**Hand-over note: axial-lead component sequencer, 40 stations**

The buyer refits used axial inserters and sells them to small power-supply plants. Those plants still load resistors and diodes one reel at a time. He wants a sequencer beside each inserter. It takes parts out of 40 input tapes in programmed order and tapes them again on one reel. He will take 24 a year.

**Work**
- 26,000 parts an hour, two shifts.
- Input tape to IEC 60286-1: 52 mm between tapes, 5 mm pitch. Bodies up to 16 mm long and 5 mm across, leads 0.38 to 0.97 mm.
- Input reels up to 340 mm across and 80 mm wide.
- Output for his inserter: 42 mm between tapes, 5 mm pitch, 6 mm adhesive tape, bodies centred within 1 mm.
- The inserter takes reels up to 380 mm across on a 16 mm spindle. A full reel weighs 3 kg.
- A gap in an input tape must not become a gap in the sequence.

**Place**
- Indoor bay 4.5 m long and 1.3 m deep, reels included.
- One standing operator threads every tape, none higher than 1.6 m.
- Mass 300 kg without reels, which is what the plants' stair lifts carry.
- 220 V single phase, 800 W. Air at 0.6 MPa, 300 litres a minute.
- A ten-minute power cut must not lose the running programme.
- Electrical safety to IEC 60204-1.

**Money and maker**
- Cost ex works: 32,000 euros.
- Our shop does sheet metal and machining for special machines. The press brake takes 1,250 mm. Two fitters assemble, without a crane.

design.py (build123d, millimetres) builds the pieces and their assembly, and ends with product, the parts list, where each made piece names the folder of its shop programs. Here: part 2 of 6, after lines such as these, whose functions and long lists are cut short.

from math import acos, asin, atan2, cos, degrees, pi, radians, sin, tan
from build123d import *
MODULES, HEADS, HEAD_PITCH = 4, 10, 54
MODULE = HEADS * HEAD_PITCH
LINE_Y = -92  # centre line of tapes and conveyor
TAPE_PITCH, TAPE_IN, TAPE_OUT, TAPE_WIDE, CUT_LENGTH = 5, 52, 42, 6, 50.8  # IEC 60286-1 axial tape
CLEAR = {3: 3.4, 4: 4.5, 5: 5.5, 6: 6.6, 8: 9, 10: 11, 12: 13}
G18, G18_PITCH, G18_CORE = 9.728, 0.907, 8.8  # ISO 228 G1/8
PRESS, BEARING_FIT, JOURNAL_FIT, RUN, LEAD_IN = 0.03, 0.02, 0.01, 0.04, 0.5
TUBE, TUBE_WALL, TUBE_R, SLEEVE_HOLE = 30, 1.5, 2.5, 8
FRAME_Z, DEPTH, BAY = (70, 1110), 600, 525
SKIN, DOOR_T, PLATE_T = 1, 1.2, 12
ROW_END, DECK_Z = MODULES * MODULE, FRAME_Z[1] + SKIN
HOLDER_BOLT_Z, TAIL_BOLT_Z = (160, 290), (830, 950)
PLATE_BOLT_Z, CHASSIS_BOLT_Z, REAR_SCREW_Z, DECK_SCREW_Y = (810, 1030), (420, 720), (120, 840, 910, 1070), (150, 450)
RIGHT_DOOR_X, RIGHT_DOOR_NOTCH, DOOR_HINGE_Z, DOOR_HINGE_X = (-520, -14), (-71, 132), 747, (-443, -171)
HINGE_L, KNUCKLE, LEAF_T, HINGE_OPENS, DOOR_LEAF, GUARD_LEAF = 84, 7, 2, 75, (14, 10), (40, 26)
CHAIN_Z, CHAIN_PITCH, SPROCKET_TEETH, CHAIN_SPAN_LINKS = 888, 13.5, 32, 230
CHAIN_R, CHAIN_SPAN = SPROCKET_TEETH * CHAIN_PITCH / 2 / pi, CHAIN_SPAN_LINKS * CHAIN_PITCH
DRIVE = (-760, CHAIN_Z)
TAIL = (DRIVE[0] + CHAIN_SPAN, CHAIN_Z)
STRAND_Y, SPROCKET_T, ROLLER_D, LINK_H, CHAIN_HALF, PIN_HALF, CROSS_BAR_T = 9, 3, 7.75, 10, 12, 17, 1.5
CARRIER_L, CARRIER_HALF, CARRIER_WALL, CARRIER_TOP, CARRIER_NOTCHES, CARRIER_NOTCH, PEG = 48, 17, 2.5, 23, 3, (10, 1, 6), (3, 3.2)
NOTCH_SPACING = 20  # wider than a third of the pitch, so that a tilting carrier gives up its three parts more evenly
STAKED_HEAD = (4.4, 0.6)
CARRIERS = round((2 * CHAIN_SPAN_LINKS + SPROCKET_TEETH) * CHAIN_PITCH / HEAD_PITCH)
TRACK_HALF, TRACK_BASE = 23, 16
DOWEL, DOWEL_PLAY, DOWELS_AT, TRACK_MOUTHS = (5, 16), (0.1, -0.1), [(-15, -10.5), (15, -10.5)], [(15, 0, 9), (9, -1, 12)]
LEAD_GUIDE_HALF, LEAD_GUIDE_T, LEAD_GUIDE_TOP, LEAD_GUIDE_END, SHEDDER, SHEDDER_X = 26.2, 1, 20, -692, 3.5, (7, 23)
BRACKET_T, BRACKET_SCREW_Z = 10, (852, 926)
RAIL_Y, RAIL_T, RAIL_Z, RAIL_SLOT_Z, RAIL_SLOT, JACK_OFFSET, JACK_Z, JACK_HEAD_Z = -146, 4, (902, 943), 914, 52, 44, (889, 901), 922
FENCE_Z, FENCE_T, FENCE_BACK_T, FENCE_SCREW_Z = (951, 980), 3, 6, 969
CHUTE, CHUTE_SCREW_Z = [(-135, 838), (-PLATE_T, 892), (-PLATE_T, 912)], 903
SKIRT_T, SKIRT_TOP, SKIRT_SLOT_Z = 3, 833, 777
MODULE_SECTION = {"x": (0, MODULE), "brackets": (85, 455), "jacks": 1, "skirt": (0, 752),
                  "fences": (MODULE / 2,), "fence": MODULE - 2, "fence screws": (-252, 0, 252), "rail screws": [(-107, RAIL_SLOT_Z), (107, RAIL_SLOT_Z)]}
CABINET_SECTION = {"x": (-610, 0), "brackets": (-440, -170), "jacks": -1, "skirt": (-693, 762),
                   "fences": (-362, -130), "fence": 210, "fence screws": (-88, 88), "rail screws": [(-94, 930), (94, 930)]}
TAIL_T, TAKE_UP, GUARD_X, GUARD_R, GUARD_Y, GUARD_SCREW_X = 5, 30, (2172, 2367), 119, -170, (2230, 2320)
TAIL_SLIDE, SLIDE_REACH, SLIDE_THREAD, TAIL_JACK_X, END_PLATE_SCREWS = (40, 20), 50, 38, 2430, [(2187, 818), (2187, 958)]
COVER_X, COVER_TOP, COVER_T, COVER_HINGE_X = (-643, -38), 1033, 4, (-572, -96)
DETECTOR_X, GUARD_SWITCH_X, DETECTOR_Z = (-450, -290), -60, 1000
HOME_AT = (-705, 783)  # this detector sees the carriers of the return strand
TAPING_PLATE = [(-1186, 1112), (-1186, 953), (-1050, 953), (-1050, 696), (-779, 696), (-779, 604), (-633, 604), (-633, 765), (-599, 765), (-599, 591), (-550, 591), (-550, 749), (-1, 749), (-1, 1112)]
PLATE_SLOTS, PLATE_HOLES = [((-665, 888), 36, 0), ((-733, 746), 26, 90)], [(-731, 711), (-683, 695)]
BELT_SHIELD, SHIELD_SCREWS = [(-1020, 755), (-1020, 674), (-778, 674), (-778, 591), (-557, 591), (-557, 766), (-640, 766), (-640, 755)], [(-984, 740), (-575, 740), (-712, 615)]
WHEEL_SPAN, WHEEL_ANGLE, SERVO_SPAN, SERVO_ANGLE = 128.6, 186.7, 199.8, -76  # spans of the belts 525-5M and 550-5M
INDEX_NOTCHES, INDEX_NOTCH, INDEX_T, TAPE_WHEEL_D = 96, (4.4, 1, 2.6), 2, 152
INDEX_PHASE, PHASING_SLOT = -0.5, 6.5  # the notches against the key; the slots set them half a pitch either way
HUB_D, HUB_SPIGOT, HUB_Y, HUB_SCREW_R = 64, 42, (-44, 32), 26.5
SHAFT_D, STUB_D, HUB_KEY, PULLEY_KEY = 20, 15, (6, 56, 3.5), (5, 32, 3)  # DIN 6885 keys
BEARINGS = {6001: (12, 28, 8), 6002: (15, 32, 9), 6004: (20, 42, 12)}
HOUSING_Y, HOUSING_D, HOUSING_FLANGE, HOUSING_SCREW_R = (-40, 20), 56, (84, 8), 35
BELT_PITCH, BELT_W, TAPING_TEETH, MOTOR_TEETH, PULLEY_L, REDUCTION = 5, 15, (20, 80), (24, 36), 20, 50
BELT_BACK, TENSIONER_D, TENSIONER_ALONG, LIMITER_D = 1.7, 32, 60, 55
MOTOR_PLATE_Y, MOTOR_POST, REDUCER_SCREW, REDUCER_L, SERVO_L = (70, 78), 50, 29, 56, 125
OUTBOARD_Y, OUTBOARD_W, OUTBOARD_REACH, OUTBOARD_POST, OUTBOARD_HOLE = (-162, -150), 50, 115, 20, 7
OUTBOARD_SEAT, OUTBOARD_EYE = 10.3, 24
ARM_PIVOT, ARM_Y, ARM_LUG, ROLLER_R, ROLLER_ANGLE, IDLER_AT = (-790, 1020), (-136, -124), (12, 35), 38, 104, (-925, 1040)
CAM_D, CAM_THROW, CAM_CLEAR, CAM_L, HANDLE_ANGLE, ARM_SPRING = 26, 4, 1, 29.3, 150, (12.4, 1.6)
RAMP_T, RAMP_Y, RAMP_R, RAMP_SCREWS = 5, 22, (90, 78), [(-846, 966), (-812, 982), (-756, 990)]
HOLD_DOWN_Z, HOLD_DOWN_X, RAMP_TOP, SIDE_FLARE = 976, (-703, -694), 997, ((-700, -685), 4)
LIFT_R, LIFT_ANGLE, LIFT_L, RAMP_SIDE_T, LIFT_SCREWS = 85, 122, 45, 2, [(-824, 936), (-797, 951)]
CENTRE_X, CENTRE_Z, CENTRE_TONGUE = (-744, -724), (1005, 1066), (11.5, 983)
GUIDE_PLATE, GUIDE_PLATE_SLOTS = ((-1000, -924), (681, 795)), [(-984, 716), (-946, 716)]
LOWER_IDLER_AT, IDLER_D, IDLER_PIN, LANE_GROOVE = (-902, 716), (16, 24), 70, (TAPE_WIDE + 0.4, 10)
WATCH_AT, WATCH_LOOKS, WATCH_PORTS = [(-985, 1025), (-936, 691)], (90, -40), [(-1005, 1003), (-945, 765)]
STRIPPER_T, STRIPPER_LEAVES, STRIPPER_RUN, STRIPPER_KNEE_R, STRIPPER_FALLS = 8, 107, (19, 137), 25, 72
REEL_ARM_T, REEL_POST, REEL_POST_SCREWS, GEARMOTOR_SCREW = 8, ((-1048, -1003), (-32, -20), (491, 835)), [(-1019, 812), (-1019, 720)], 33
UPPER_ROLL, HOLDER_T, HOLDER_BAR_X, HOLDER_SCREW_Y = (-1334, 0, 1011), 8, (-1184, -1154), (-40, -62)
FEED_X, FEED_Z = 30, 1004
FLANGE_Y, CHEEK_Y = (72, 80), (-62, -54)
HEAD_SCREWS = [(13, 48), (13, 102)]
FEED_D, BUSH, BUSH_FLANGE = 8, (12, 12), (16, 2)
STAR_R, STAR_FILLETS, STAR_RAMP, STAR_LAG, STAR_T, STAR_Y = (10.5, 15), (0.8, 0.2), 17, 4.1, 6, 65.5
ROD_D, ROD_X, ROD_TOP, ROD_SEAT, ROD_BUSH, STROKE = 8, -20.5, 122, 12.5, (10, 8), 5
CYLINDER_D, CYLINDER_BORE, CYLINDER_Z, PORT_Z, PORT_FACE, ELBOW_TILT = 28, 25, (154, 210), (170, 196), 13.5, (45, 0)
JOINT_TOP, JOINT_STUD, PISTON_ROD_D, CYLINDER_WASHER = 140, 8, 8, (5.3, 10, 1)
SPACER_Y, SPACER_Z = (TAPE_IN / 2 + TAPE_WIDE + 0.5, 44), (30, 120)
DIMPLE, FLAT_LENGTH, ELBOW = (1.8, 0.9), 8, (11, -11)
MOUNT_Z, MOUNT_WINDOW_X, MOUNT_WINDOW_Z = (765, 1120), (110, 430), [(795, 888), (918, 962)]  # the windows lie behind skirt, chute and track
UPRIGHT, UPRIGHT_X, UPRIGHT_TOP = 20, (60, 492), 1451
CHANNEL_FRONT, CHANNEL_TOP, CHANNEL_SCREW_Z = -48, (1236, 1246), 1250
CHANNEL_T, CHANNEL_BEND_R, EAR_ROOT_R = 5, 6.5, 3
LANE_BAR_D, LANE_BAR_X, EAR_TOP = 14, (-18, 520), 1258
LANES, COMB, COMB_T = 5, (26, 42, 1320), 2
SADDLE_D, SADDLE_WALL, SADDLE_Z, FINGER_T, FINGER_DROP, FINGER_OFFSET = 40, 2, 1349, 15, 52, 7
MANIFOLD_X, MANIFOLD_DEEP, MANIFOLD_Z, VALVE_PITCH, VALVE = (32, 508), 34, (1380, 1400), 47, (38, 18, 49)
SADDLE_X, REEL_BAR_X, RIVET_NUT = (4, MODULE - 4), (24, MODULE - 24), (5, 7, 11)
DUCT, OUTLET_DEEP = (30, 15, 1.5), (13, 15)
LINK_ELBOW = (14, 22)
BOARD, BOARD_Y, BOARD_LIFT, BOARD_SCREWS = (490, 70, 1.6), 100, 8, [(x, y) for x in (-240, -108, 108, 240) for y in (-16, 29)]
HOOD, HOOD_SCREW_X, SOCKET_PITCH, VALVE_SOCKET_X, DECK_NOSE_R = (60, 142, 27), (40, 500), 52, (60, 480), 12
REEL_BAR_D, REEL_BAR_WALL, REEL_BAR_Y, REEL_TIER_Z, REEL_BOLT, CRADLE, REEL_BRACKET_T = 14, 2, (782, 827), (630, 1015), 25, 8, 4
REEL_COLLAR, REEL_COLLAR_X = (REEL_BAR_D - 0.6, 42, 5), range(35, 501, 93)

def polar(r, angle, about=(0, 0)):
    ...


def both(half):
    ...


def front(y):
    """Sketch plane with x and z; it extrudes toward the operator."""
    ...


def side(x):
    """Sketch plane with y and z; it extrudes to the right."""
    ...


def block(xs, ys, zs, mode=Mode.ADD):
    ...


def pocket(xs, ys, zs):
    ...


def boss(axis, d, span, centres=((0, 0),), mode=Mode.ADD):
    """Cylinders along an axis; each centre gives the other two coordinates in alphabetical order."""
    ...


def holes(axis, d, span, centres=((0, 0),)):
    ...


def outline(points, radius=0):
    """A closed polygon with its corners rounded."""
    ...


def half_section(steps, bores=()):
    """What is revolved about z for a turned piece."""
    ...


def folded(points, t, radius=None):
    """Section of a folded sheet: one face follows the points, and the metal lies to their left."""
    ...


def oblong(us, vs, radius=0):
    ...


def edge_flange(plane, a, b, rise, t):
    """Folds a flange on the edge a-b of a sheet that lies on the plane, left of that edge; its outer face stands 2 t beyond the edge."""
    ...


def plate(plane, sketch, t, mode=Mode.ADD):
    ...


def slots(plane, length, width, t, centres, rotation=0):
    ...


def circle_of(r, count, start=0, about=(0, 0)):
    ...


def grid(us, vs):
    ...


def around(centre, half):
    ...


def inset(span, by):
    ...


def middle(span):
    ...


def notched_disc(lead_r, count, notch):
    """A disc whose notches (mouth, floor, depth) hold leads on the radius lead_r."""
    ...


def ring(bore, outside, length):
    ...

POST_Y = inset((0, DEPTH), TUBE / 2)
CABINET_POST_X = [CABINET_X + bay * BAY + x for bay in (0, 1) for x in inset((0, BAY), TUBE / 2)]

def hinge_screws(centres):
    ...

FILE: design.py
def floating_joint():
    """Takes up the offset between the cylinder on the rack and the push rod in the head."""
    with BuildPart() as part:
        revolve(half_section([(5, ROD_TOP - JOINT_STUD, ROD_TOP), (8, ROD_TOP, ROD_TOP + 3), (14, ROD_TOP + 3, JOINT_TOP - 6)]), Axis.Z)
        with BuildSketch(Plane.XY.offset(JOINT_TOP)):
            RegularPolygon(4, 6, major_radius=False)
        extrude(amount=-6)
        holes("z", 5, around(JOINT_TOP, JOINT_STUD + 1))
    return part.part


def air_elbow():
    with BuildPart() as part:
        boss("x", 5, (-3.5, 0))
        boss("x", 11, (0, ELBOW[0] + 6))
        boss("x", 5, (0, ELBOW[0] + 11))
        boss("y", 9, (ELBOW[1], 0), [(ELBOW[0], 0)])
    return part.part


THUMB_REACH = -SPACER_Y[1] - CHEEK_Y[0] + 2


def thumb_screw():
    with BuildPart() as part:
        revolve(half_section([(5, -THUMB_REACH, 0), (10, 0, 7.5), (20, 7.5, 11.5)]), Axis.Z)
    return part.part


def ball_plunger():
    with BuildPart() as part:
        boss("z", 4, (-9, -0.5))
        with Locations((0, 0, -1.25)):
            Sphere(1.25)
    return part.part


def part_sensor():
    with BuildPart() as part:
        boss("x", 5, (0, 4))
        block((-9, 0), both(4), (-4, 8))
    return part.part


# ---------------------------------------------------------------- conveyor

TRACK_SEAT_Z = (CHAIN_Z - CHAIN_R + TRACK_BASE, CHAIN_Z + CHAIN_R - TRACK_BASE - LEAD_GUIDE_T)
JACK_FIXING = (RAIL_Y + 9, middle(JACK_Z))


def on_chain(run):
    """The place so far along the chain from the top of the drive sprocket, with z pointing outward."""
    lap = CHAIN_SPAN + pi * CHAIN_R
    if run >= lap:
        return Pos(CHAIN_SPAN, 0, 0) * Rot(0, 180, 0) * on_chain(run - lap)
    return Pos(min(run, CHAIN_SPAN), 0, 0) * Rot(0, degrees(max(run - CHAIN_SPAN, 0) / CHAIN_R), 0) * Pos(0, 0, CHAIN_R)


CARRIER_PLACES = [on_chain(k * HEAD_PITCH) for k in range(CARRIERS)]


def chain():
    """Two strands on common pins; every fourth link has a cross bar for a carrier, and one long pin that runs in the tracks."""
    with BuildPart() as bar:
        block(both(CHAIN_PITCH / 2 - 1), both(CHAIN_HALF - 0.2), (LINK_H / 2 - 0.5, LINK_H / 2 + CROSS_BAR_T))
        holes("z", PEG[0], (0, LINK_H), grid([0], both(PEG[1])))
    pins = [on_chain((k + 0.5) * CHAIN_PITCH).position for k in range(2 * CHAIN_SPAN_LINKS + SPROCKET_TEETH)]
    plate_t = CHAIN_HALF - STRAND_Y - SPROCKET_T / 2 - 0.2
    with BuildPart() as plates:
        with BuildSketch(*[front(strand + y) for strand in both(STRAND_Y) for y in (CHAIN_HALF - STRAND_Y, plate_t + STRAND_Y - CHAIN_HALF)]):
            with Locations((CHAIN_SPAN / 2, 0)):
                SlotCenterToCenter(CHAIN_SPAN, 2 * CHAIN_R + LINK_H)
                SlotCenterToCenter(CHAIN_SPAN, 2 * CHAIN_R - LINK_H, mode=Mode.SUBTRACT)
        extrude(amount=plate_t)
    roller = Solid.make_cylinder(ROLLER_D / 2, 2 * CHAIN_HALF - 1, front(CHAIN_HALF - 0.5))
    long_pin = roller.fuse(Solid.make_cylinder(2, 2 * PIN_HALF, front(PIN_HALF)))
    return plates.part.fuse(*[Pos(p) * (roller if k % 4 else long_pin) for k, p in enumerate(pins)], *[place * bar.part for place in CARRIER_PLACES])


CARRIER_FLOOR, CARRIER_DRAFT = LINK_H / 2 + CROSS_BAR_T, 1
PEG_D, PEG_END = PEG[0] - RUN, LINK_H / 2 - 0.5


def carrier_moulding(peg_end):
    high, (mouth, floor, depth) = CARRIER_TOP - CARRIER_FLOOR, CARRIER_NOTCH
    inside, lean = CARRIER_HALF - CARRIER_WALL, high * tan(radians(CARRIER_DRAFT))
    with BuildPart() as part:
        with BuildSketch(Plane.XY.offset(CARRIER_FLOOR)):
            Rectangle(CARRIER_L, 2 * CARRIER_HALF)
        extrude(amount=high, taper=CARRIER_DRAFT)
        trough = [(-inside, CARRIER_FLOOR + CARRIER_WALL), (inside, CARRIER_FLOOR + CARRIER_WALL), (inside + lean, CARRIER_TOP), (-inside - lean, CARRIER_TOP)]
        with BuildSketch(side(-CARRIER_L)) as hollow:
            add(outline(trough))
            fillet(hollow.vertices().group_by(Axis.Y)[0], 0.8)
        extrude(amount=2 * CARRIER_L, mode=Mode.SUBTRACT)
        with BuildSketch(front(CARRIER_HALF)):
            with Locations((0, CARRIER_TOP)), GridLocations(NOTCH_SPACING, 0, CARRIER_NOTCHES, 1):
                Polygon((-floor / 2, -depth), (floor / 2, -depth), (mouth / 2, 0), (-mouth / 2, 0), align=None)
        extrude(amount=2 * CARRIER_HALF, mode=Mode.SUBTRACT)
        boss("z", PEG_D, (peg_end, CARRIER_FLOOR), grid([0], both(PEG[1])))
    return part.part


def make_carrier():
    """Its two pegs are heat-staked under the chain's cross bar."""
    with BuildPart() as part:
        add(carrier_moulding(PEG_END))
        boss("z", STAKED_HEAD[0], (PEG_END - STAKED_HEAD[1], PEG_END), grid([0], both(PEG[1])))
    return part.part


HUB_SCREWS = circle_of(HUB_SCREW_R, 4, 45)


def make_sprocket():
    seat, tip = ROLLER_D / 2 + 0.1, CHAIN_R + 4
    with BuildPart() as part:
        with BuildSketch():
            Circle(tip)
            with PolarLocations(CHAIN_R, SPROCKET_TEETH, 180 / SPROCKET_TEETH):
                Circle(seat, mode=Mode.SUBTRACT)
                Polygon(polar(seat, -115), polar(7, -25, polar(seat, -115)), polar(7, 25, polar(seat, 115)), polar(seat, 115), align=None, mode=Mode.SUBTRACT)
        extrude(amount=SPROCKET_T)
        holes("z", HUB_SPIGOT, (0, SPROCKET_T))
        holes("z", CLEAR[4], (0, SPROCKET_T), HUB_SCREWS)
    return part.part


def hub_steps(half, ends=HUB_Y):
    return [(HUB_SPIGOT - 0.2, ends[0], -half), (HUB_D, -half, half), (HUB_SPIGOT - 0.2, half, ends[1])]


SPROCKET_SEAT, WHEEL_SEAT = STRAND_Y - SPROCKET_T / 2, TAPE_OUT / 2 - INDEX_T
HUB_SET_SCREW, KEY_TOP = HUB_Y[0] + 11, SHAFT_D / 2 - HUB_KEY[2] + HUB_KEY[0]


def keyed_hub(half):
    with BuildPart() as part:
        revolve(half_section(hub_steps(half), [(SHAFT_D, *HUB_Y)]), Axis.Z)
        pocket((0, KEY_TOP + 0.3), both(HUB_KEY[0] / 2), HUB_Y)
        holes("x", 5, (0, HUB_D), [(0, HUB_SET_SCREW)])
        for way in both(1):
            holes("z", 4, (way * half, way * (half - 14)), HUB_SCREWS)
    return part.part


def make_sprocket_hub():
    return keyed_hub(SPROCKET_SEAT)


TAIL_HUB_HALF = 20
TAIL_BEARING_Y = (-TAIL_HUB_HALF, TAIL_HUB_HALF - BEARINGS[6002][2])
TAIL_FACE = -TAIL_T - 4


def bearing_bores(number, span):
    _, outside, width = BEARINGS[number]
    return [(outside - BEARING_FIT, span[0], span[0] + width), (outside - 4, *inset(span, width)), (outside - BEARING_FIT, span[1] - width, span[1])]


def bearing_spacer(number, span):
    """Stands between the inner rings, so that the end screw does not load the balls."""
    bore, _, width = BEARINGS[number]
    with BuildPart() as part:
        revolve(half_section([(bore + 5, *inset(span, width))], [(bore + 0.5, *inset(span, width))]), Axis.Z)
    return part.part


def make_tail_spacer():
    return bearing_spacer(6002, both(TAIL_HUB_HALF))


def make_tail_hub():
    with BuildPart() as part:
        revolve(half_section(hub_steps(SPROCKET_SEAT, both(TAIL_HUB_HALF)), bearing_bores(6002, both(TAIL_HUB_HALF))), Axis.Z)
        holes("z", 4, both(SPROCKET_SEAT), HUB_SCREWS)
    return part.part


def make_tail_axle():
    seat = TAIL_FACE - LINE_Y
    with BuildPart() as part:
        revolve(half_section([(BEARINGS[6002][0] - JOURNAL_FIT, 0.2 - TAIL_HUB_HALF, TAIL_HUB_HALF), (20, TAIL_HUB_HALF, 26), (32, 26, seat), (12, seat, seat + 22)]), Axis.Z)
        holes("z", 6, (-TAIL_HUB_HALF, 0))
        for way in both(1):
            pocket((way * 13.5, way * 20), both(20), (32, 46))
    return part.part


GUARD_INSIDE = GUARD_R - DOOR_T
TAIL_JACK_SCREWS = grid([TAIL_JACK_X], around(CHAIN_Z, 16))


def make_tail_plate():
    face, start, half = front(TAIL_FACE + TAIL_T), ROW_END + SKIN + 2 * TAIL_T, GUARD_INSIDE - 2 * TAIL_T
    (low, high), (left, right) = around(CHAIN_Z, half), inset(GUARD_SCREW_X, -15)
    with BuildPart() as part:
        with BuildSketch(face):
            add(oblong((start, GUARD_X[1]), (low, high)))
            with Locations((GUARD_X[1], CHAIN_Z)):
                Circle(half)
        extrude(amount=TAIL_T)
        edge_flange(face, (start, high), (start, low), -40, TAIL_T)
        edge_flange(face, (right, high), (left, high), 34, TAIL_T)
        edge_flange(face, (left, low), (right, low), 34, TAIL_T)
        slots(face, TAKE_UP + CLEAR[12], CLEAR[12], TAIL_T, [(TAIL[0] + TAKE_UP / 3, CHAIN_Z)])
        holes("y", CLEAR[6], (TAIL_FACE, 0), TAIL_JACK_SCREWS)
        holes("y", 5, (TAIL_FACE, 0), END_PLATE_SCREWS)
        holes("x", CLEAR[6], (ROW_END, start), grid([POST_Y[0]], TAIL_BOLT_Z))
        holes("z", 5, around(CHAIN_Z, GUARD_R), grid(GUARD_SCREW_X, [TAIL_FACE - 20]))
    return part.part


def make_tail_slide():
    """The tension screw runs into it over the whole take-up."""
    size, t = TAIL_SLIDE
    with BuildPart() as part:
        block((-size / 2, SLIDE_REACH), (0, t), both(size / 2))
        holes("y", 12, (0, t))
        holes("x", 8, (SLIDE_REACH - SLIDE_THREAD, SLIDE_REACH), [(t / 2, 0)])
    return part.part


def make_tail_jack():
    t = TAIL_SLIDE[1]
    with BuildPart() as part:
        block(both(8), (0, t), both(25))
        holes("x", CLEAR[8], both(8), [(t / 2, 0)])
        holes("y", 6, (0, t), [(0, z - CHAIN_Z) for _, z in TAIL_JACK_SCREWS])
    return part.part


def guard_shape(r):
    with BuildSketch(mode=Mode.PRIVATE) as sketch:
        add(oblong((GUARD_X[0] - GUARD_X[1], 0), both(r)))
        Circle(r)
    return sketch.sketch


def make_tail_guard_face():
    with BuildPart() as part:
        plate(front(GUARD_Y + DOOR_T), guard_shape(GUARD_R), DOOR_T)
    return part.part


def make_tail_guard_band():
    back = TAIL_FACE + TAIL_T
    with BuildPart() as part:
        with BuildSketch(front(back)):
            add(guard_shape(GUARD_R))
            add(guard_shape(GUARD_INSIDE), mode=Mode.SUBTRACT)
        extrude(amount=back - GUARD_Y - DOOR_T)
        holes("z", CLEAR[5], both(GUARD_R), [(x - GUARD_X[1], TAIL_FACE - 20) for x in GUARD_SCREW_X])
    return part.part


def make_tail_end_plate():
    """Shuts the guard's mouth, but for a close window round each strand."""
    x, half = GUARD_X[0] + 1, GUARD_INSIDE - 0.5
    with BuildPart() as part:
        plate(Plane.XY.offset(CHAIN_Z - half), folded([(x + 24, TAIL_FACE), (x, TAIL_FACE), (x, GUARD_Y + DOOR_T + 0.5)], DOOR_T), 2 * half)
        for way in both(1):
            plate(side(x), oblong(around(LINE_Y, CARRIER_HALF + 2.5), sorted(CHAIN_Z + way * (CHAIN_R + z) for z in (-8, CARRIER_TOP + 5)), 2), DOOR_T, Mode.SUBTRACT)
        holes("y", CLEAR[5], around(TAIL_FACE, DOOR_T), END_PLATE_SCREWS)
    return part.part


def make_track_bracket():
    (low, high), back = TRACK_SEAT_Z, -PLATE_T
    shape = [(back, low), (back, high), (RAIL_Y, high), (RAIL_Y, 887), (-128, 887), (-120, 910), (-32, 910), (-32, 881), (-115, 844), (-115, low)]
    with BuildPart() as part:
        plate(side(-BRACKET_T / 2), outline(shape), BRACKET_T)
        holes("x", CLEAR[4], both(BRACKET_T), [JACK_FIXING])
        holes("y", 5, (back - 17, back), grid([0], BRACKET_SCREW_Z))
        holes("y", 5, (RAIL_Y, RAIL_Y + 13), [(0, RAIL_SLOT_Z)])
        holes("z", 4, (high - 13, high), [(0, LINE_Y)])
        holes("z", 4, (low, low + 13), [(0, LINE_Y)])
    return part.part


def span_of(section):
    return inset(section["x"], 1)


def thirds(section, margin):
    left, right = inset(section["x"], margin)
    return left, middle(section["x"]), right


def jacks_of(section):
    return inset(section["brackets"], section["jacks"] * JACK_OFFSET)


TRACK_FLOOR, TRACK_SLOT, TRACK_GROOVE = -LINK_H / 2 - 0.05, CHAIN_HALF + 0.4, (PIN_HALF + 0.5, 2.5)


def track(section):
    """Dowels, tight in its right end, line it up with the next; countersunk mouths lead pins and plates in."""
    xs = span_of(section)
    with BuildPart() as part:
        block(xs, both(TRACK_HALF), (-TRACK_BASE, LINK_H / 2))
        block(xs, both(LEAD_GUIDE_HALF - 0.1), (0, LINK_H / 2))
        pocket(xs, both(TRACK_SLOT), (TRACK_FLOOR, LINK_H))
        pocket(xs, both(TRACK_GROOVE[0]), both(TRACK_GROOVE[1]))
        with Locations(*[(x, 0, TRACK_FLOOR) for x in section["brackets"]]):
            CounterSinkHole(CLEAR[4] / 2, 4.8, counter_sink_angle=90)
        for x, turn, play in zip(xs, both(90), DOWEL_PLAY):
            holes("x", DOWEL[0] + play, around(x, DOWEL[1] / 2), DOWELS_AT)
            for y, z, d in TRACK_MOUTHS:
                with Locations(*[Pos(x, at, z) * Rot(0, turn, 0) for at in both(y)]):
                    Cone(0, d / 2, d / 2, align=(Align.CENTER, Align.CENTER, Align.MAX), mode=Mode.SUBTRACT)
    return part.part


def make_module_track():
    return track(MODULE_SECTION)


def make_cabinet_track():
    return track(CABINET_SECTION)


def lead_guide(left, right):
    """A channel round the upper track: the leads' ends run between its walls, and the waste tape hangs outside them."""
    (near, far), floor = both(LEAD_GUIDE_HALF), -TRACK_BASE
    plate(side(left), folded([(far, LEAD_GUIDE_TOP), (far, floor), (near, floor), (near, LEAD_GUIDE_TOP)], LEAD_GUIDE_T), right - left)


def make_module_lead_guide():
    """After each head two sloping teeth roof the leads' ends and shed the waste strips outward."""
    eaves = LEAD_GUIDE_TOP + 0.6
    tooth = [(LEAD_GUIDE_HALF - SHEDDER, eaves + SHEDDER), (LEAD_GUIDE_HALF, eaves), (LEAD_GUIDE_HALF, 0)]
    with BuildPart() as part:
        lead_guide(*span_of(MODULE_SECTION))
        with BuildSketch(*[side(x + SHEDDER_X[0]) for x in HEAD_AT]):
            add(folded(tooth, LEAD_GUIDE_T))
            mirror(about=Plane.YZ)
        extrude(amount=SHEDDER_X[1] - SHEDDER_X[0], dir=(1, 0, 0))
        holes("z", CLEAR[4], around(-TRACK_BASE, 2), grid(MODULE_SECTION["brackets"], [0]))
    return part.part


def make_cabinet_lead_guide():
    """Its windows leave the carriers in view."""
    with BuildPart() as part:
        lead_guide(LEAD_GUIDE_END, span_of(CABINET_SECTION)[1])
        with BuildSketch(front(TUBE)):
            with Locations((LEAD_GUIDE_END / 2, 4)), GridLocations(85, 0, 8, 1):
                RectangleRounded(75, 20, 3)
        extrude(amount=2 * TUBE, mode=Mode.SUBTRACT)
        holes("z", CLEAR[4], around(-TRACK_BASE, 2), grid(CABINET_SECTION["brackets"], [0]))
    return part.part


def front_rail(section):
    through = (RAIL_Y - RAIL_T, RAIL_Y)
    with BuildPart() as part:
        plate(front(RAIL_Y), oblong(span_of(section), RAIL_Z, 2), RAIL_T)
        slots(front(RAIL_Y), RAIL_SLOT, 6.5, RAIL_T, grid(section["brackets"], [RAIL_SLOT_Z]))
        holes("y", CLEAR[5], through, [(at + x, z) for at in section["fences"] for x, z in section["rail screws"]])
        for x in jacks_of(section):
            pocket(around(x, 3.5), through, (RAIL_Z[0], JACK_HEAD_Z))
            pocket(around(x, 11), through, (JACK_HEAD_Z - 0.5, JACK_HEAD_Z + 4))
    return part.part


def make_module_front_rail():
    return front_rail(MODULE_SECTION)


def make_cabinet_front_rail():
    return front_rail(CABINET_SECTION)


def fence_carrier(section):
    with BuildPart() as part:
        with BuildSketch(front(RAIL_Y + FENCE_BACK_T)):
            add(oblong(both(section["fence"] / 2), inset((RAIL_Z[1], FENCE_Z[1]), 2)))
            for x, z in section["rail screws"]:
                add(oblong(around(x, 9), (z - 10, FENCE_Z[0])))
        extrude(amount=FENCE_BACK_T)
        holes("y", 5, (RAIL_Y, RAIL_Y + FENCE_BACK_T), section["rail screws"] + grid(section["fence screws"], [FENCE_SCREW_Z]))
    return part.part


def make_module_fence_carrier():
    return fence_carrier(MODULE_SECTION)


def make_cabinet_fence_carrier():
    return fence_carrier(CABINET_SECTION)


def fence(section):
    with BuildPart() as part:
        plate(front(RAIL_Y), oblong(both(section["fence"] / 2), FENCE_Z, 2), FENCE_T)
        holes("y", CLEAR[5], (RAIL_Y - FENCE_T, RAIL_Y), grid(section["fence screws"], [FENCE_SCREW_Z]))
    return part.part


def make_module_fence():
    return fence(MODULE_SECTION)


def make_cabinet_fence():
    return fence(CABINET_SECTION)


def chute(section):
    """Sheds the waste tape over the return strand into the bin."""
    left, right = span_of(section)
    with BuildPart() as part:
        plate(side(left), folded(CHUTE, SKIN), right - left)
        slope = degrees(atan2(CHUTE[1][1] - CHUTE[0][1], CHUTE[1][0] - CHUTE[0][0]))
        for x in section["brackets"]:
            with Locations(Pos(x, *CHUTE[1]) * Rot(slope, 0, 0)):
                pocket(both(BRACKET_T / 2 + 1), (-25, 25), (-5, 30))
        holes("y", CLEAR[4], around(-PLATE_T, 2), grid(thirds(section, 40), [CHUTE_SCREW_Z]))
    return part.part


def make_module_chute():
    return chute(MODULE_SECTION)


def make_cabinet_chute():
    return chute(CABINET_SECTION)


def skirt(section):
    left, bottom = section["skirt"]
    with BuildPart() as part:
        plate(front(-PLATE_T), oblong((left + 1, span_of(section)[1]), (bottom, SKIRT_TOP), 2), SKIRT_T)
        slots(front(-PLATE_T), RAIL_SLOT, CLEAR[5], SKIRT_T, grid(section["brackets"], [SKIRT_SLOT_Z]))
    return part.part


def make_module_skirt():
    return skirt(MODULE_SECTION)


def make_cabinet_skirt():
    return skirt(CABINET_SECTION)


def make_jack_block():
    with BuildPart() as part:
        block((BRACKET_T / 2, JACK_OFFSET + 14), (RAIL_Y - 10, RAIL_Y + 15), both((JACK_Z[1] - JACK_Z[0]) / 2))
        holes("z", 5, both(10), [(JACK_OFFSET, RAIL_Y - RAIL_T / 2)])
        holes("x", 4, (0, BRACKET_T / 2 + 14), [(JACK_FIXING[0], 0)])
    return part.part


def section_holes(section):
    """What a conveyor section needs in the plate that carries it."""
    through = (-PLATE_T, 0)
    holes("y", CLEAR[5], through, grid(section["brackets"], BRACKET_SCREW_Z))
    holes("y", 5, through, grid(section["brackets"], [SKIRT_SLOT_Z]))
    holes("y", 4, through, grid(thirds(section, 40), [CHUTE_SCREW_Z]))


# ---------------------------------------------------------------- mounting plate and tape rack

HEAD_AT = [FEED_X + k * HEAD_PITCH for k in range(HEADS)]
RACK_FACE = POST_Y[0] - UPRIGHT / 2
CYLINDER_AT, CHANNEL_Z = grid([x + ROD_X for x in HEAD_AT], [LINE_Y + STAR_Y]), FEED_Z + CYLINDER_Z[1]
VALVE_X, GALLERY_Y = [MODULE / 2 + (k - (HEADS - 1) / 2) * VALVE_PITCH for k in range(HEADS)], RACK_FACE - MANIFOLD_DEEP + 10


def make_mounting_plate():
    through = (-PLATE_T, 0)
    with BuildPart() as part:
        with BuildSketch(front(0)):
            add(oblong(inset((0, MODULE), 0.5), MOUNT_Z))
            for zs in MOUNT_WINDOW_Z:
                add(oblong(MOUNT_WINDOW_X, zs, 12), mode=Mode.SUBTRACT)
        extrude(amount=PLATE_T)
        holes("y", BUSH[0] + 0.1, through, grid(HEAD_AT, [FEED_Z]))
        holes("y", 5, through, [(x + dx, FEED_Z + dz) for x in HEAD_AT for dx, dz in HEAD_SCREWS])
        holes("y", 6, through, grid(inset((0, MODULE), TUBE / 2), PLATE_BOLT_Z))
        section_holes(MODULE_SECTION)
    return part.part


def make_rack_upright():
    with BuildPart() as part:
        block(both(UPRIGHT / 2), both(UPRIGHT / 2), (DECK_Z, UPRIGHT_TOP))
        holes("z", 6, (DECK_Z, DECK_Z + 20))
        holes("z", 4, (UPRIGHT_TOP - 13, UPRIGHT_TOP))
        holes("y", CLEAR[5], both(UPRIGHT), grid([0], (CHANNEL_SCREW_Z, SADDLE_Z, middle(MANIFOLD_Z))))
    return part.part


def make_cylinder_channel():
    """Takes the thrust of ten cylinders; what it gives way is lost from their stroke."""
    with BuildPart() as part:
        plate(side(0.5), folded([(CHANNEL_FRONT, CHANNEL_TOP[0]), (CHANNEL_FRONT, CHANNEL_Z), (RACK_FACE, CHANNEL_Z), (RACK_FACE, CHANNEL_TOP[1])], CHANNEL_T, CHANNEL_BEND_R), MODULE - 1)
        for x in UPRIGHT_X:
            block(around(x, UPRIGHT / 2), (RACK_FACE - CHANNEL_T, RACK_FACE), (CHANNEL_TOP[1], EAR_TOP))
        fillet(part.edges().filter_by(Axis.Y).group_by(Axis.Z)[-2].sort_by(Axis.X)[1:-1], EAR_ROOT_R)
        holes("z", CLEAR[5], around(CHANNEL_Z, CHANNEL_T), CYLINDER_AT)
        holes("y", CLEAR[5], around(RACK_FACE, CHANNEL_T), grid(UPRIGHT_X, [CHANNEL_SCREW_Z]))
    return part.part


def make_lane_comb():
    """Keeps the lower five tapes in their lanes; each upright stands behind a tooth."""
    foot, top, high = COMB
    with BuildPart() as part:
        with BuildSketch(front(RACK_FACE - CHANNEL_T)):
            add(oblong(inset((0, MODULE), 10), (CHANNEL_Z + CHANNEL_T + CHANNEL_BEND_R + 0.5, CHANNEL_TOP[1])))
            with Locations(*grid([x - 10 for x in HEAD_AT[1::2]], [0])):
                add(outline([(-foot / 2, CHANNEL_TOP[0]), (foot / 2, CHANNEL_TOP[0]), (top / 2, high), (-top / 2, high)], 3))
            for x in UPRIGHT_X:
                add(oblong(around(x, UPRIGHT / 2), (CHANNEL_TOP[0], EAR_TOP)))
        extrude(amount=COMB_T)
        holes("y", CLEAR[5], both(10), grid(UPRIGHT_X, [CHANNEL_SCREW_Z]))
    return part.part


def make_lane_bar():
    """The lower five tapes turn down over it, clear of the edges of comb and channel."""
    with BuildPart() as part:
        boss("x", LANE_BAR_D, LANE_BAR_X)
        holes("y", 5, both(LANE_BAR_D), grid(UPRIGHT_X, [0]))
    return part.part


def make_tape_saddle():
    """The upper five tapes come over it from the reels at the rear."""
    with BuildPart() as part:
        boss("x", SADDLE_D, SADDLE_X)
        holes("x", SADDLE_D - 2 * SADDLE_WALL, (0, MODULE))
        holes("y", RIVET_NUT[1], (0, SADDLE_D), grid(UPRIGHT_X, [0]))
    return part.part


def make_lane_finger():
    outer = SADDLE_D / 2 + 8
    with BuildPart() as part:
        with BuildSketch(side(-FINGER_T / 2)):
            Circle(outer)
            add(outline([(-outer - 6, -FINGER_DROP), (-16, -FINGER_DROP), (0, 10), (-outer - 6, 10)], 4))
            Circle(SADDLE_D / 2 + 0.2, mode=Mode.SUBTRACT)
        extrude(amount=FINGER_T)
        holes("y", 5, (-SADDLE_D, 0))
    return part.part


def make_manifold():
    with BuildPart() as part:
        block(MANIFOLD_X, (RACK_FACE - MANIFOLD_DEEP, RACK_FACE), MANIFOLD_Z)
        gallery = [(GALLERY_Y, middle(MANIFOLD_Z))]
        holes("x", G18_CORE, MANIFOLD_X, gallery)
        for x in MANIFOLD_X:
            holes("x", G18, around(x, 10), gallery)
        for d, deep in zip((G18, G18_CORE), OUTLET_DEEP):
            holes("z", d, around(MANIFOLD_Z[1], deep), grid(VALVE_X, [GALLERY_Y]))
        holes("y", 5, (RACK_FACE - 12, RACK_FACE), grid(UPRIGHT_X, [middle(MANIFOLD_Z)]))
    return part.part


VALVE_PORTS = [(-9, 38), (9, 38)]


def valve():
    wide, deep, high = VALVE
    with BuildPart() as part:
        plate(Plane.XY, oblong(both(wide / 2), both(deep / 2), 2), high)
        boss("z", G18, (-5, 0))
        holes("z", 4, (-5, 10))
        boss("y", 9, (-deep / 2 - 7, 0), VALVE_PORTS)
    return part.part


def air_fitting(open_end=True):
    with BuildPart() as part:
        boss("z", G18, (-6, 0))
        with BuildSketch():
            RegularPolygon(7, 6, major_radius=False)
        extrude(amount=16 if open_end else 5)
        if open_end:
            holes("z", 6, (-6, 16))
    return part.part


def link_elbow():
    """Faces the rear, where a loop of tube joins it to its fellow on the next manifold."""
    high, reach = LINK_ELBOW
    with BuildPart() as part:
        add(air_fitting(False))
        boss("z", 12, (0, high))
        boss("y", 14, (-7, reach), [(0, high)])
        holes("z", 6, (-6, high))
        holes("y", 8, (-4, reach), [(0, high)])
    return part.part


def make_wire_duct():
    wide, high, wall = DUCT
    with BuildPart() as part:
        block(inset((0, MODULE), 1), both(wide / 2), (0, high))
        pocket((0, MODULE), both(wide / 2 - wall), (wall, high))
        holes("z", CLEAR[4], (0, wall), grid(UPRIGHT_X, [0]))
    return part.part


def make_station_board():
    with BuildPart() as part:
        block(both(BOARD[0] / 2), both(BOARD[1] / 2), (0, BOARD[2]))
        holes("z", 3.2, (0, BOARD[2]), BOARD_SCREWS)
    return part.part


def make_board_hood():
    lip, back, high = HOOD
    with BuildPart() as part:
        plate(side(12), folded([(lip, high - 9), (lip, high), (back, high), (back, 0), (back + 18, 0)], SKIN), MODULE - 24)
        holes("z", CLEAR[4], (0, SKIN), grid(HOOD_SCREW_X, [back + 10]))
        for x in (0, MODULE):
            pocket(around(x, TUBE - 6), (back - 1, back + 20), (0, 6))
    return part.part


def reel_bracket(bar_y):
    """Symmetric about its middle height, so that one piece serves both sides."""
    half, reach, t, mouth = REEL_BOLT + 13, bar_y - DEPTH, REEL_BRACKET_T, REEL_BAR_D / 2 + 1
    edge = [(2 * t, half), (20, half), (reach - 18, 26), (reach + 18, 26)]
    with BuildPart() as part:
        plate(side(TUBE / 2), outline([(y, -z) for y, z in edge] + edge[::-1]), t)
        edge_flange(side(TUBE / 2), (2 * t, half), (2 * t, -half), -TUBE - 2, t)
        with BuildSketch(side(TUBE / 2)):
            with Locations((reach, 0)), PolarLocations(CRADLE, 2, 90):
                Polygon((0, 0), (mouth, -mouth), (30, -mouth), (30, mouth), (mouth, mouth), align=None)
        extrude(amount=t, mode=Mode.SUBTRACT)
        holes("y", CLEAR[6], (0, t), grid([0], both(REEL_BOLT)))
    return part.part


def make_reel_bracket():
    return reel_bracket(REEL_BAR_Y[0])


def make_upper_reel_bracket():
    """Longer, so that the tapes of the lower reels clear full reels above them."""
    return reel_bracket(REEL_BAR_Y[1])


def make_reel_bar():
    """Takes five input reels, whose arbor holes are 14 to 38 by IEC 60286-1."""
    with BuildPart() as part:
        boss("x", REEL_BAR_D, REEL_BAR_X)
        holes("x", REEL_BAR_D - 2 * REEL_BAR_WALL, (0, MODULE))
    return part.part


def make_reel_collar():
    """Pushed up to a reel by hand, it keeps it from its neighbour and brakes it."""
    return ring(*REEL_COLLAR)


# ---------------------------------------------------------------- taping unit and main drive

WHEEL, SERVO = polar(WHEEL_SPAN, WHEEL_ANGLE, DRIVE), polar(SERVO_SPAN, SERVO_ANGLE, DRIVE)
ROLLER = polar(TAPE_WHEEL_D / 2 + ROLLER_R, ROLLER_ANGLE, WHEEL)
LUG_Z_AT = ARM_PIVOT[1] + ARM_LUG[1]

CAM_AT = (ARM_PIVOT[0] - ARM_LUG[0] - CAM_CLEAR - CAM_D / 2 + CAM_THROW, LUG_Z_AT)
MOTOR_POSTS = grid(around(SERVO[0], MOTOR_POST), around(SERVO[1], MOTOR_POST))
HOUSING_SCREWS = circle_of(HOUSING_SCREW_R, 4, 45)
OUTBOARD_SCREWS = both(OUTBOARD_W / 2 - 10)
OUTBOARD_FIXINGS = [(DRIVE[0] + s, DRIVE[1] - OUTBOARD_REACH) for s in OUTBOARD_SCREWS] + [(WHEEL[0] - OUTBOARD_REACH, WHEEL[1] + s) for s in OUTBOARD_SCREWS]
LANE_Y = around(LINE_Y, TAPE_OUT / 2 + TAPE_WIDE / 2)
CENTRE_SCREWS = grid([middle(CENTRE_X)], inset(CENTRE_Z, 12))
HOLDER_BAR_Z = (UPPER_ROLL[2] - HOLDER_T - 30, UPPER_ROLL[2] - HOLDER_T)
HOLDER_BAR_SCREWS = grid([middle(HOLDER_BAR_X)], inset(HOLDER_BAR_Z, 8))
SENSOR_ARMS = [*grid((*DETECTOR_X, GUARD_SWITCH_X), [DETECTOR_Z]), HOME_AT]
COVER_HINGE_Z = COVER_TOP + KNUCKLE / 2
HINGE_SCREWS = grid(hinge_screws(DOOR_HINGE_X), [DOOR_HINGE_Z + DOOR_LEAF[1]]) + grid(hinge_screws(COVER_HINGE_X), [COVER_HINGE_Z + GUARD_LEAF[1]])
TAPING_PLATE_BOLTS = grid([CABINET_POST_X[k] for k in (0, 1, 3)], PLATE_BOLT_Z)


def pulley_r(teeth):
    """Outside radius of a GT 5M pulley."""
    return teeth * BELT_PITCH / 2 / pi - 0.57


STRAND_NORMAL = WHEEL_ANGLE - degrees(acos((pulley_r(TAPING_TEETH[0]) - pulley_r(TAPING_TEETH[1])) / WHEEL_SPAN))
TENSIONER = polar(TENSIONER_ALONG, STRAND_NORMAL + 90, polar(pulley_r(TAPING_TEETH[0]) + BELT_BACK + TENSIONER_D / 2, STRAND_NORMAL, DRIVE))


def make_taping_plate():
    through = (-PLATE_T, 0)
    with BuildPart() as part:
        plate(front(0), outline(TAPING_PLATE, 3), PLATE_T)
        holes("y", HOUSING_D + 0.3, through, [DRIVE, WHEEL])
        holes("y", 6, through, [(x + dx, z + dz) for x, z in (DRIVE, WHEEL) for dx, dz in HOUSING_SCREWS])
        holes("y", 6, through, TAPING_PLATE_BOLTS + REEL_POST_SCREWS)
        holes("y", CLEAR[6], through, [*MOTOR_POSTS, *OUTBOARD_FIXINGS, *CENTRE_SCREWS, *HOLDER_BAR_SCREWS, ARM_PIVOT, CAM_AT, LOWER_IDLER_AT])
        holes("y", 5, through, RAMP_SCREWS + GUIDE_PLATE_SLOTS)
        holes("y", CLEAR[5], through, [*SENSOR_ARMS, WATCH_AT[0], *PLATE_HOLES])
        holes("y", 12, through, WATCH_PORTS + [(x - 20, z) for x, z in SENSOR_ARMS])
        for at, long, turn in [*PLATE_SLOTS, (TENSIONER, 22, STRAND_NORMAL)]:
            slots(front(0), long, CLEAR[8], PLATE_T, [at], turn)
        holes("y", 3, through, HINGE_SCREWS)
        holes("y", 4, (-7, 0), SHIELD_SCREWS)
        section_holes(CABINET_SECTION)
    return part.part


def make_belt_shield():
    """Shuts the gaps round the taping plate from behind, so that no finger reaches the belts."""
    with BuildPart() as part:
        plate(front(SKIN), outline(BELT_SHIELD, 3), SKIN)
        holes("y", 18, (0, SKIN), [*MOTOR_POSTS, LOWER_IDLER_AT])
        holes("y", CLEAR[4], (0, SKIN), SHIELD_SCREWS)
    return part.part


def make_bearing_housing():
    flange_d, flange_t = HOUSING_FLANGE
    with BuildPart() as part:
        revolve(half_section([(HOUSING_D, HOUSING_Y[0], 0), (flange_d, 0, flange_t), (HOUSING_D, flange_t, HOUSING_Y[1])], bearing_bores(6004, HOUSING_Y)), Axis.Z)
        holes("z", CLEAR[6], (0, flange_t), HOUSING_SCREWS)
    return part.part


def make_main_spacer():
    return bearing_spacer(6004, HOUSING_Y)


PULLEY_Y = (HOUSING_Y[1], HOUSING_Y[1] + PULLEY_L, HOUSING_Y[1] + 2 * PULLEY_L)
HUB_KEY_Y, OUTBOARD_BEARING_Y = LINE_Y + HUB_Y[0] + HUB_KEY[1] / 2 + 4, OUTBOARD_Y[0] + 2
SHAFT_KEYS = [(SHAFT_D, HUB_KEY, HUB_KEY_Y), (STUB_D, PULLEY_KEY, PULLEY_Y[1])]


def make_main_shaft():
    """It slides into its two main bearings, whose inner rings the end screw clamps against its collar."""
    hub, shoulder, end = [LINE_Y + y for y in HUB_Y], OUTBOARD_BEARING_Y + BEARINGS[6001][2], PULLEY_Y[2] - 0.5
    steps = [(BEARINGS[6001][0] + JOURNAL_FIT, OUTBOARD_Y[0] - 4, shoulder), (16, shoulder, hub[0]), (SHAFT_D - 0.02, *hub), (26, hub[1], HOUSING_Y[0]),
             (SHAFT_D - JOURNAL_FIT, HOUSING_Y[0], HOUSING_Y[1] - 0.5), (STUB_D - 0.02, HOUSING_Y[1] - 0.5, end)]
    with BuildPart() as part:
        revolve(half_section(steps), Axis.Z)
        for d, (wide, long, deep), at in SHAFT_KEYS:
            slots(side(d / 2 - deep), long, wide, deep, [(0, at)], 90)
        holes("z", 6, (end - 20, end))
    return part.part


def key(size):
    with BuildPart() as part:
        with BuildSketch(side(0)):
            SlotOverall(size[1], size[0], rotation=90)
        extrude(amount=size[0])
    return part.part


def pulley(teeth, length=PULLEY_L, set_screw_at=None, limiter=False):
    rim = around(PULLEY_L / 2, BELT_W / 2 + 0.5)
    with BuildPart() as part:
        boss("z", 2 * pulley_r(teeth), rim)
        holes("z", 3.1, rim, circle_of(pulley_r(teeth) - 0.6, teeth))
        if teeth < 40:
            boss("z", 2 * pulley_r(teeth) + 6, (rim[0] - 1, rim[0]))
            boss("z", 2 * pulley_r(teeth) + 6, (rim[1], rim[1] + 1))
        boss("z", 25, (0, length))
        if limiter:
            boss("z", LIMITER_D, (rim[1], length))
        holes("z", STUB_D, (0, length))
        pocket((0, STUB_D / 2 + 2.3), both(PULLEY_KEY[0] / 2), (0, length))
        if set_screw_at:
            holes("x", 4, (0, pulley_r(teeth)), [(0, set_screw_at)])
    return part.part


def belt(span, teeth):
    """A toothed belt's back, round pulleys at the origin and at span along x."""
    with BuildPart() as part:
        for extra, mode in ((BELT_BACK, Mode.ADD), (0, Mode.SUBTRACT)):
            a, b = (pulley_r(n) + extra for n in teeth)
            leave = degrees(acos((a - b) / span))
            with BuildSketch(front(BELT_W / 2)):
                with BuildLine():
                    ThreePointArc(polar(a, leave), (-a, 0), polar(a, -leave))
                    ThreePointArc(polar(b, -leave, (span, 0)), (span + b, 0), polar(b, leave, (span, 0)))
                    for way in both(leave):
                        Line(polar(a, way), polar(b, way, (span, 0)))
                make_face()
            extrude(amount=BELT_W, dir=(0, -1, 0), mode=mode)
    return part.part


REDUCER_SCREWS = grid(both(REDUCER_SCREW), both(REDUCER_SCREW))
SERVO_SCREWS = circle_of(35, 4, 45)  # 60 mm servo flange: 4 x M5 on a circle of 70, spigot 50, shaft 14
MOTOR_KEY = (5, 22, 3)


def make_motor_plate():
    t = MOTOR_PLATE_Y[1] - MOTOR_PLATE_Y[0]
    with BuildPart() as part:
        plate(Plane.XY, oblong(both(MOTOR_POST + 14), both(MOTOR_POST + 18), 8), t)
        holes("z", 50.3, (0, t))
        holes("z", CLEAR[5], (0, t), REDUCER_SCREWS)
        slots(Plane.XY, 14, CLEAR[6], t, grid(both(MOTOR_POST), both(MOTOR_POST)), 90)
    return part.part


def tapped_post(d, length, threads):
    with BuildPart() as part:
        revolve(half_section([(d, 0, length)]), Axis.Z)
        for thread, span in zip(threads, ((0, 19), (length - 21, length))):
            holes("z", thread, span)
    return part.part


def make_motor_post():
    return tapped_post(16, MOTOR_PLATE_Y[0], (6, 6))


def make_tensioner_post():
    with BuildPart() as part:
        revolve(half_section([(16, 0, PULLEY_Y[0])]), Axis.Z)
        holes("z", 6, (0, PULLEY_Y[0]))
    return part.part


def make_tensioner_roller():
    with BuildPart() as part:
        revolve(half_section([(TENSIONER_D, 0.1, PULLEY_L - 0.1)], [(8.1, 0.1, PULLEY_L - 0.1)]), Axis.Z)
    return part.part


def reducer_case():
    with BuildPart() as part:
        plate(Plane.XY, oblong(both(36), both(36), 6), REDUCER_L)
        boss("z", 50, (-4, 0))
        holes("z", 25.1, (-4, 16))
        holes("z", 50, (16, REDUCER_L))
        holes("z", 5, (0, 12), REDUCER_SCREWS)
        holes("z", 5, (REDUCER_L - 12, REDUCER_L), SERVO_SCREWS)
    return part.part


MOTOR_PULLEY_SEAT = PULLEY_Y[2] - MOTOR_PLATE_Y[1]
MOTOR_KEY_Z = MOTOR_PULLEY_SEAT - 16


def flexspline():
    with BuildPart() as part:
        revolve(half_section([(STUB_D - 0.02, MOTOR_PULLEY_SEAT - 30, MOTOR_PULLEY_SEAT), (25, MOTOR_PULLEY_SEAT, 16.05), (49.9, 16.05, 48)]), Axis.Z)
        holes("z", 48, (22, 48))
        slots(side(STUB_D / 2 - MOTOR_KEY[2]), MOTOR_KEY[1], MOTOR_KEY[0], MOTOR_KEY[2], [(0, MOTOR_KEY_Z)], 90)
    return part.part


def servo_stator():
    with BuildPart() as part:
        plate(Plane.XY, oblong(both(30), both(30), 3), 7)
        with BuildSketch() as case:
            Rectangle(60, 60)
            chamfer(case.vertices(), 17)
        extrude(amount=SERVO_L - 28)
        boss("z", 49.96, (-3, 0))
        block(both(9), (-42, -28), (66, 90))
        holes("z", 14.1, (-3, SERVO_L))
        holes("z", 32, (14, 84))
        holes("z", CLEAR[5], (0, 7), SERVO_SCREWS)
    return part.part


def servo_encoder():
    with BuildPart() as part:
        boss("z", 56, (SERVO_L - 28, SERVO_L))
        block(both(8), (-38, -24), (SERVO_L - 22, SERVO_L - 4))
    return part.part


def make_taping_hub():
    return keyed_hub(WHEEL_SEAT)


def make_index_wheel():
    with BuildPart() as part:
        extrude(Rot(0, 0, INDEX_PHASE) * notched_disc(INDEX_NOTCHES * TAPE_PITCH / 2 / pi, INDEX_NOTCHES, INDEX_NOTCH), INDEX_T)
        holes("z", HUB_SPIGOT, (0, INDEX_T))
        with BuildSketch():
            with PolarLocations(HUB_SCREW_R, len(HUB_SCREWS), 45):
                SlotOverall(PHASING_SLOT, CLEAR[4], rotation=90)
        extrude(amount=INDEX_T, mode=Mode.SUBTRACT)
    return part.part


def make_tape_wheel():
    with BuildPart() as part:
        boss("z", TAPE_WHEEL_D, (0, TAPE_WIDE))
        holes("z", HUB_SPIGOT, (0, TAPE_WIDE))
        holes("z", CLEAR[4], (0, TAPE_WIDE), HUB_SCREWS)
    return part.part


def make_outboard_bar():
    """It slides on to its bearing, which floats just clear of its shoulder, and finds its place there before its screws are tightened."""
    t = OUTBOARD_Y[1] - OUTBOARD_Y[0]
    with BuildPart() as part:
        with BuildSketch(front(OUTBOARD_Y[1])) as bar:
            add(oblong((-OUTBOARD_REACH - 16, 23), both(OUTBOARD_W / 2)))
            fillet(bar.vertices().group_by(Axis.X)[-1], 14)
        extrude(amount=t)
        holes("y", BEARINGS[6001][1] + BEARING_FIT, around(OUTBOARD_Y[1], OUTBOARD_SEAT))
        chamfer(part.edges(Select.LAST).sort_by(Axis.Y)[-1], LEAD_IN)
        holes("y", OUTBOARD_EYE, OUTBOARD_Y)
        holes("y", OUTBOARD_HOLE, OUTBOARD_Y, grid([-OUTBOARD_REACH], OUTBOARD_SCREWS))
    return part.part


STRIPPER_Y = around(LINE_Y, TAPE_OUT / 2 + 0.5 + STRIPPER_T / 2)
STRIPPER_SCREW_X = around(-OUTBOARD_REACH, 5)


def make_outboard_post():
    with BuildPart() as part:
        block(around(-OUTBOARD_REACH, OUTBOARD_POST / 2), (OUTBOARD_Y[1], -PLATE_T), both(OUTBOARD_W / 2))
        for y in (OUTBOARD_Y[1], -PLATE_T):
            holes("y", 6, around(y, 19), grid([-OUTBOARD_REACH], OUTBOARD_SCREWS))
        holes("z", CLEAR[5], both(OUTBOARD_W), grid(STRIPPER_SCREW_X, STRIPPER_Y))
    return part.part


def make_stripper():
    """One under each tape: it peels the tape off its wheel and carries it round the knee, so that no pull goes through the parts."""
    foot, leaves = OUTBOARD_W / 2, polar(TAPE_WHEEL_D / 2, STRIPPER_LEAVES)
    nose, knee = [polar(run, STRIPPER_LEAVES + 90, leaves) for run in STRIPPER_RUN]
    chin, tail = polar(-1.5, STRIPPER_LEAVES, nose), polar(-22, STRIPPER_FALLS, knee)
    with BuildPart() as part:
        with BuildSketch(front(STRIPPER_T / 2)) as rail:
            add(outline([nose, knee, tail, (tail[0] + 14, tail[1]), (-OUTBOARD_REACH - 18, foot), (-OUTBOARD_REACH + 14, foot), chin]))
            fillet(rail.vertices().sort_by_distance(knee)[0], STRIPPER_KNEE_R)
        extrude(amount=STRIPPER_T)
        holes("z", 5, (foot, foot + 12), grid(STRIPPER_SCREW_X, [0]))
    return part.part


def down_the_rail(r, run):
    return polar(run, LIFT_ANGLE + 90, polar(r, LIFT_ANGLE, DRIVE))


def make_ramp():
    """Holds the leads down beside the centring leaves, and covers them round the sprocket, down the lift rail and in the index wheels."""
    (chain_r, wheel_r), (flat, nose) = RAMP_R, HOLD_DOWN_X
    rises, funnel = degrees(asin((HOLD_DOWN_Z - CHAIN_Z) / chain_r)), polar(wheel_r, 64, WHEEL)
    with BuildPart() as part:
        with BuildSketch(front(RAMP_T / 2)):
            with BuildLine():
                ThreePointArc(*[polar(chain_r, a, DRIVE) for a in (rises, 106, LIFT_ANGLE)])
                Polyline(down_the_rail(chain_r, 0), down_the_rail(chain_r, LIFT_L - 1), funnel)
                ThreePointArc(funnel, *[polar(wheel_r, a, WHEEL) for a in (74, 84)])
                Polyline(polar(wheel_r, 84, WHEEL), (-864, 984), (-810, RAMP_TOP), (-748, RAMP_TOP), (nose, HOLD_DOWN_Z + 9), (nose, HOLD_DOWN_Z + 5), (flat, HOLD_DOWN_Z), polar(chain_r, rises, DRIVE))
            make_face()
        extrude(amount=RAMP_T, dir=(0, -1, 0))
        holes("y", CLEAR[5], both(RAMP_T), RAMP_SCREWS)
    return part.part


def make_lift_rail():
    """The carriers sink away under it, and the leads slide down it into the next notch of the slower index wheels."""
    with BuildPart() as part:
        plate(front(RAMP_T / 2), outline([polar(LIFT_R - 5, 105, DRIVE), down_the_rail(LIFT_R, 0), down_the_rail(LIFT_R, LIFT_L), polar(RAMP_R[1], 40, WHEEL), polar(62, 112, DRIVE)]), RAMP_T)
        holes("y", 4, both(RAMP_T), LIFT_SCREWS)
    return part.part


def make_ramp_side():
    """Carries the lift rail from outside the leads' ends; its flared mouth takes them over from the lead guide."""
    ((bend, mouth), flare), (low, high) = SIDE_FLARE, around(HOLD_DOWN_Z, 8)
    edge = [*[polar(RAMP_R[1] + 2, a, WHEEL) for a in (66, 40)], (-783, 946), (-783, low), (bend - 3, low), (bend - 3, high), (-748, RAMP_TOP), (-810, RAMP_TOP), (-858, 980)]
    with BuildPart() as part:
        with BuildSketch(front(RAMP_SIDE_T / 2)) as wall:
            add(outline(edge))
            fillet([v for v in wall.vertices() if v.X < DRIVE[0]], 3)
        extrude(amount=RAMP_SIDE_T)
        plate(Plane.XY.offset(low), folded([(mouth, RAMP_SIDE_T / 2 - flare), (bend, RAMP_SIDE_T / 2), (bend - 3, RAMP_SIDE_T / 2)], RAMP_SIDE_T), high - low)
        holes("y", CLEAR[5], both(RAMP_SIDE_T), RAMP_SCREWS)
        holes("y", CLEAR[4], both(RAMP_SIDE_T), LIFT_SCREWS)
    return part.part


def make_rear_ramp_side():
    with BuildPart() as part:
        add(make_ramp_side())
        mirror(about=Plane.XZ, mode=Mode.REPLACE)
    return part.part


RAMP_OUTSIDE = RAMP_Y + RAMP_T + RAMP_SIDE_T


def make_ramp_spacer():
    return ring(6, 12, 2 * RAMP_Y)


def make_ramp_standoff():
    return ring(6, 12, -PLATE_T - LINE_Y - RAMP_OUTSIDE)


SLEEVE_L = 30
ARM_MID = middle(ARM_Y)


def make_pressure_arm():
    (x, z), (half, _) = ARM_PIVOT, ARM_LUG
    shape = [(x + 20, z - 14), (x + 20, z + 14), (x + half, z + 20), (x + half, z + 48), (x - half, z + 48), (x - half, z + 11), (IDLER_AT[0] + 26, z - 10), (IDLER_AT[0] + 11, IDLER_AT[1] + 10),
             (IDLER_AT[0] - 11, IDLER_AT[1] + 10), (ROLLER[0] - 18, ROLLER[1] - 19), (x, z - 20)]
    with BuildPart() as part:
        plate(front(ARM_Y[1]), outline(shape, 4), ARM_Y[1] - ARM_Y[0])
        holes("y", 18, ARM_Y, [ARM_PIVOT])
        holes("y", 10, ARM_Y, [ROLLER])
        holes("y", 6, ARM_Y, [IDLER_AT])
        holes("x", 5, (x + half - 13, x + half), [(ARM_MID, LUG_Z_AT)])
    return part.part


def make_arm_sleeve():
    t = ARM_Y[1] - ARM_Y[0]
    with BuildPart() as part:
        revolve(half_section([(18 + PRESS, 0, t), (24, t, SLEEVE_L - 0.1)], [(12, 0, SLEEVE_L - 0.1)]), Axis.Z)
    return part.part


PIVOT_SEAT = ARM_Y[0] + SLEEVE_L - 0.05


def make_pivot_post():
    return tapped_post(24, -PLATE_T - PIVOT_SEAT, (6, 10))


def make_cam_post():
    return tapped_post(18, -PLATE_T - ARM_Y[1], (6, 6))


def lane_grooves(diameters, heights):
    """Flared grooves about z, each of which holds one adhesive tape in its lane."""
    (root, rim), (floor, mouth) = diameters, LANE_GROOVE
    for z in heights:
        revolve(Plane.XZ * outline([(root / 2, z - floor / 2), (rim / 2, z - mouth / 2), (rim / 2, z + mouth / 2), (root / 2, z + floor / 2)]), Axis.Z, mode=Mode.SUBTRACT)


IDLER_LANES = [y - ARM_Y[1] for y in LANE_Y]
LOWER_IDLER_SEAT = LANE_Y[1] + IDLER_LANES[0]


def idler_blank():
    with BuildPart() as part:
        revolve(half_section([(IDLER_D[1], 0.1, IDLER_PIN - 0.2)], [(8.1, 0.1, IDLER_PIN - 0.2)]), Axis.Z)
    return part.part


def make_tape_idler():
    with BuildPart() as part:
        add(idler_blank())
        lane_grooves(IDLER_D, IDLER_LANES)
    return part.part


def make_idler_post():
    return tapped_post(18, -PLATE_T - LOWER_IDLER_SEAT, (6, 6))


def make_arm_spring():
    outer, wire = ARM_SPRING
    return ring(outer - 2 * wire, outer, CENTRE_X[0] - ARM_PIVOT[0] - ARM_LUG[0])


def make_lift_cam():
    with BuildPart() as part:
        revolve(half_section([(CAM_D, 0, CAM_L)]), Axis.Z)
        holes("z", 8, (0, CAM_L), [(CAM_THROW, 0)])
        with Locations(Rot(0, 0, HANDLE_ANGLE)):
            holes("x", 5, (CAM_D / 2 - 9, CAM_D), [(0, CAM_L - 4.5)])
    return part.part


def make_lift_handle():
    with BuildPart() as part:
        revolve(half_section([(5, -6, 0), (7, 0, 42)]), Axis.Z)
    return part.part


TYRE_SEAT, TYRE_STRETCH = 64, 2


def make_roller_core():
    start, inner, outer = ARM_Y[1] - LINE_Y + 0.1, TAPE_OUT / 2, TAPE_OUT / 2 + TAPE_WIDE
    with BuildPart() as part:
        revolve(half_section([(24, start, -outer - 0.8), (TYRE_SEAT, -outer - 0.8, -inner), (TYRE_SEAT + 4, -inner, inner), (TYRE_SEAT, inner, outer + 0.8)], [(12.1, start, outer + 0.8)]), Axis.Z)
    return part.part
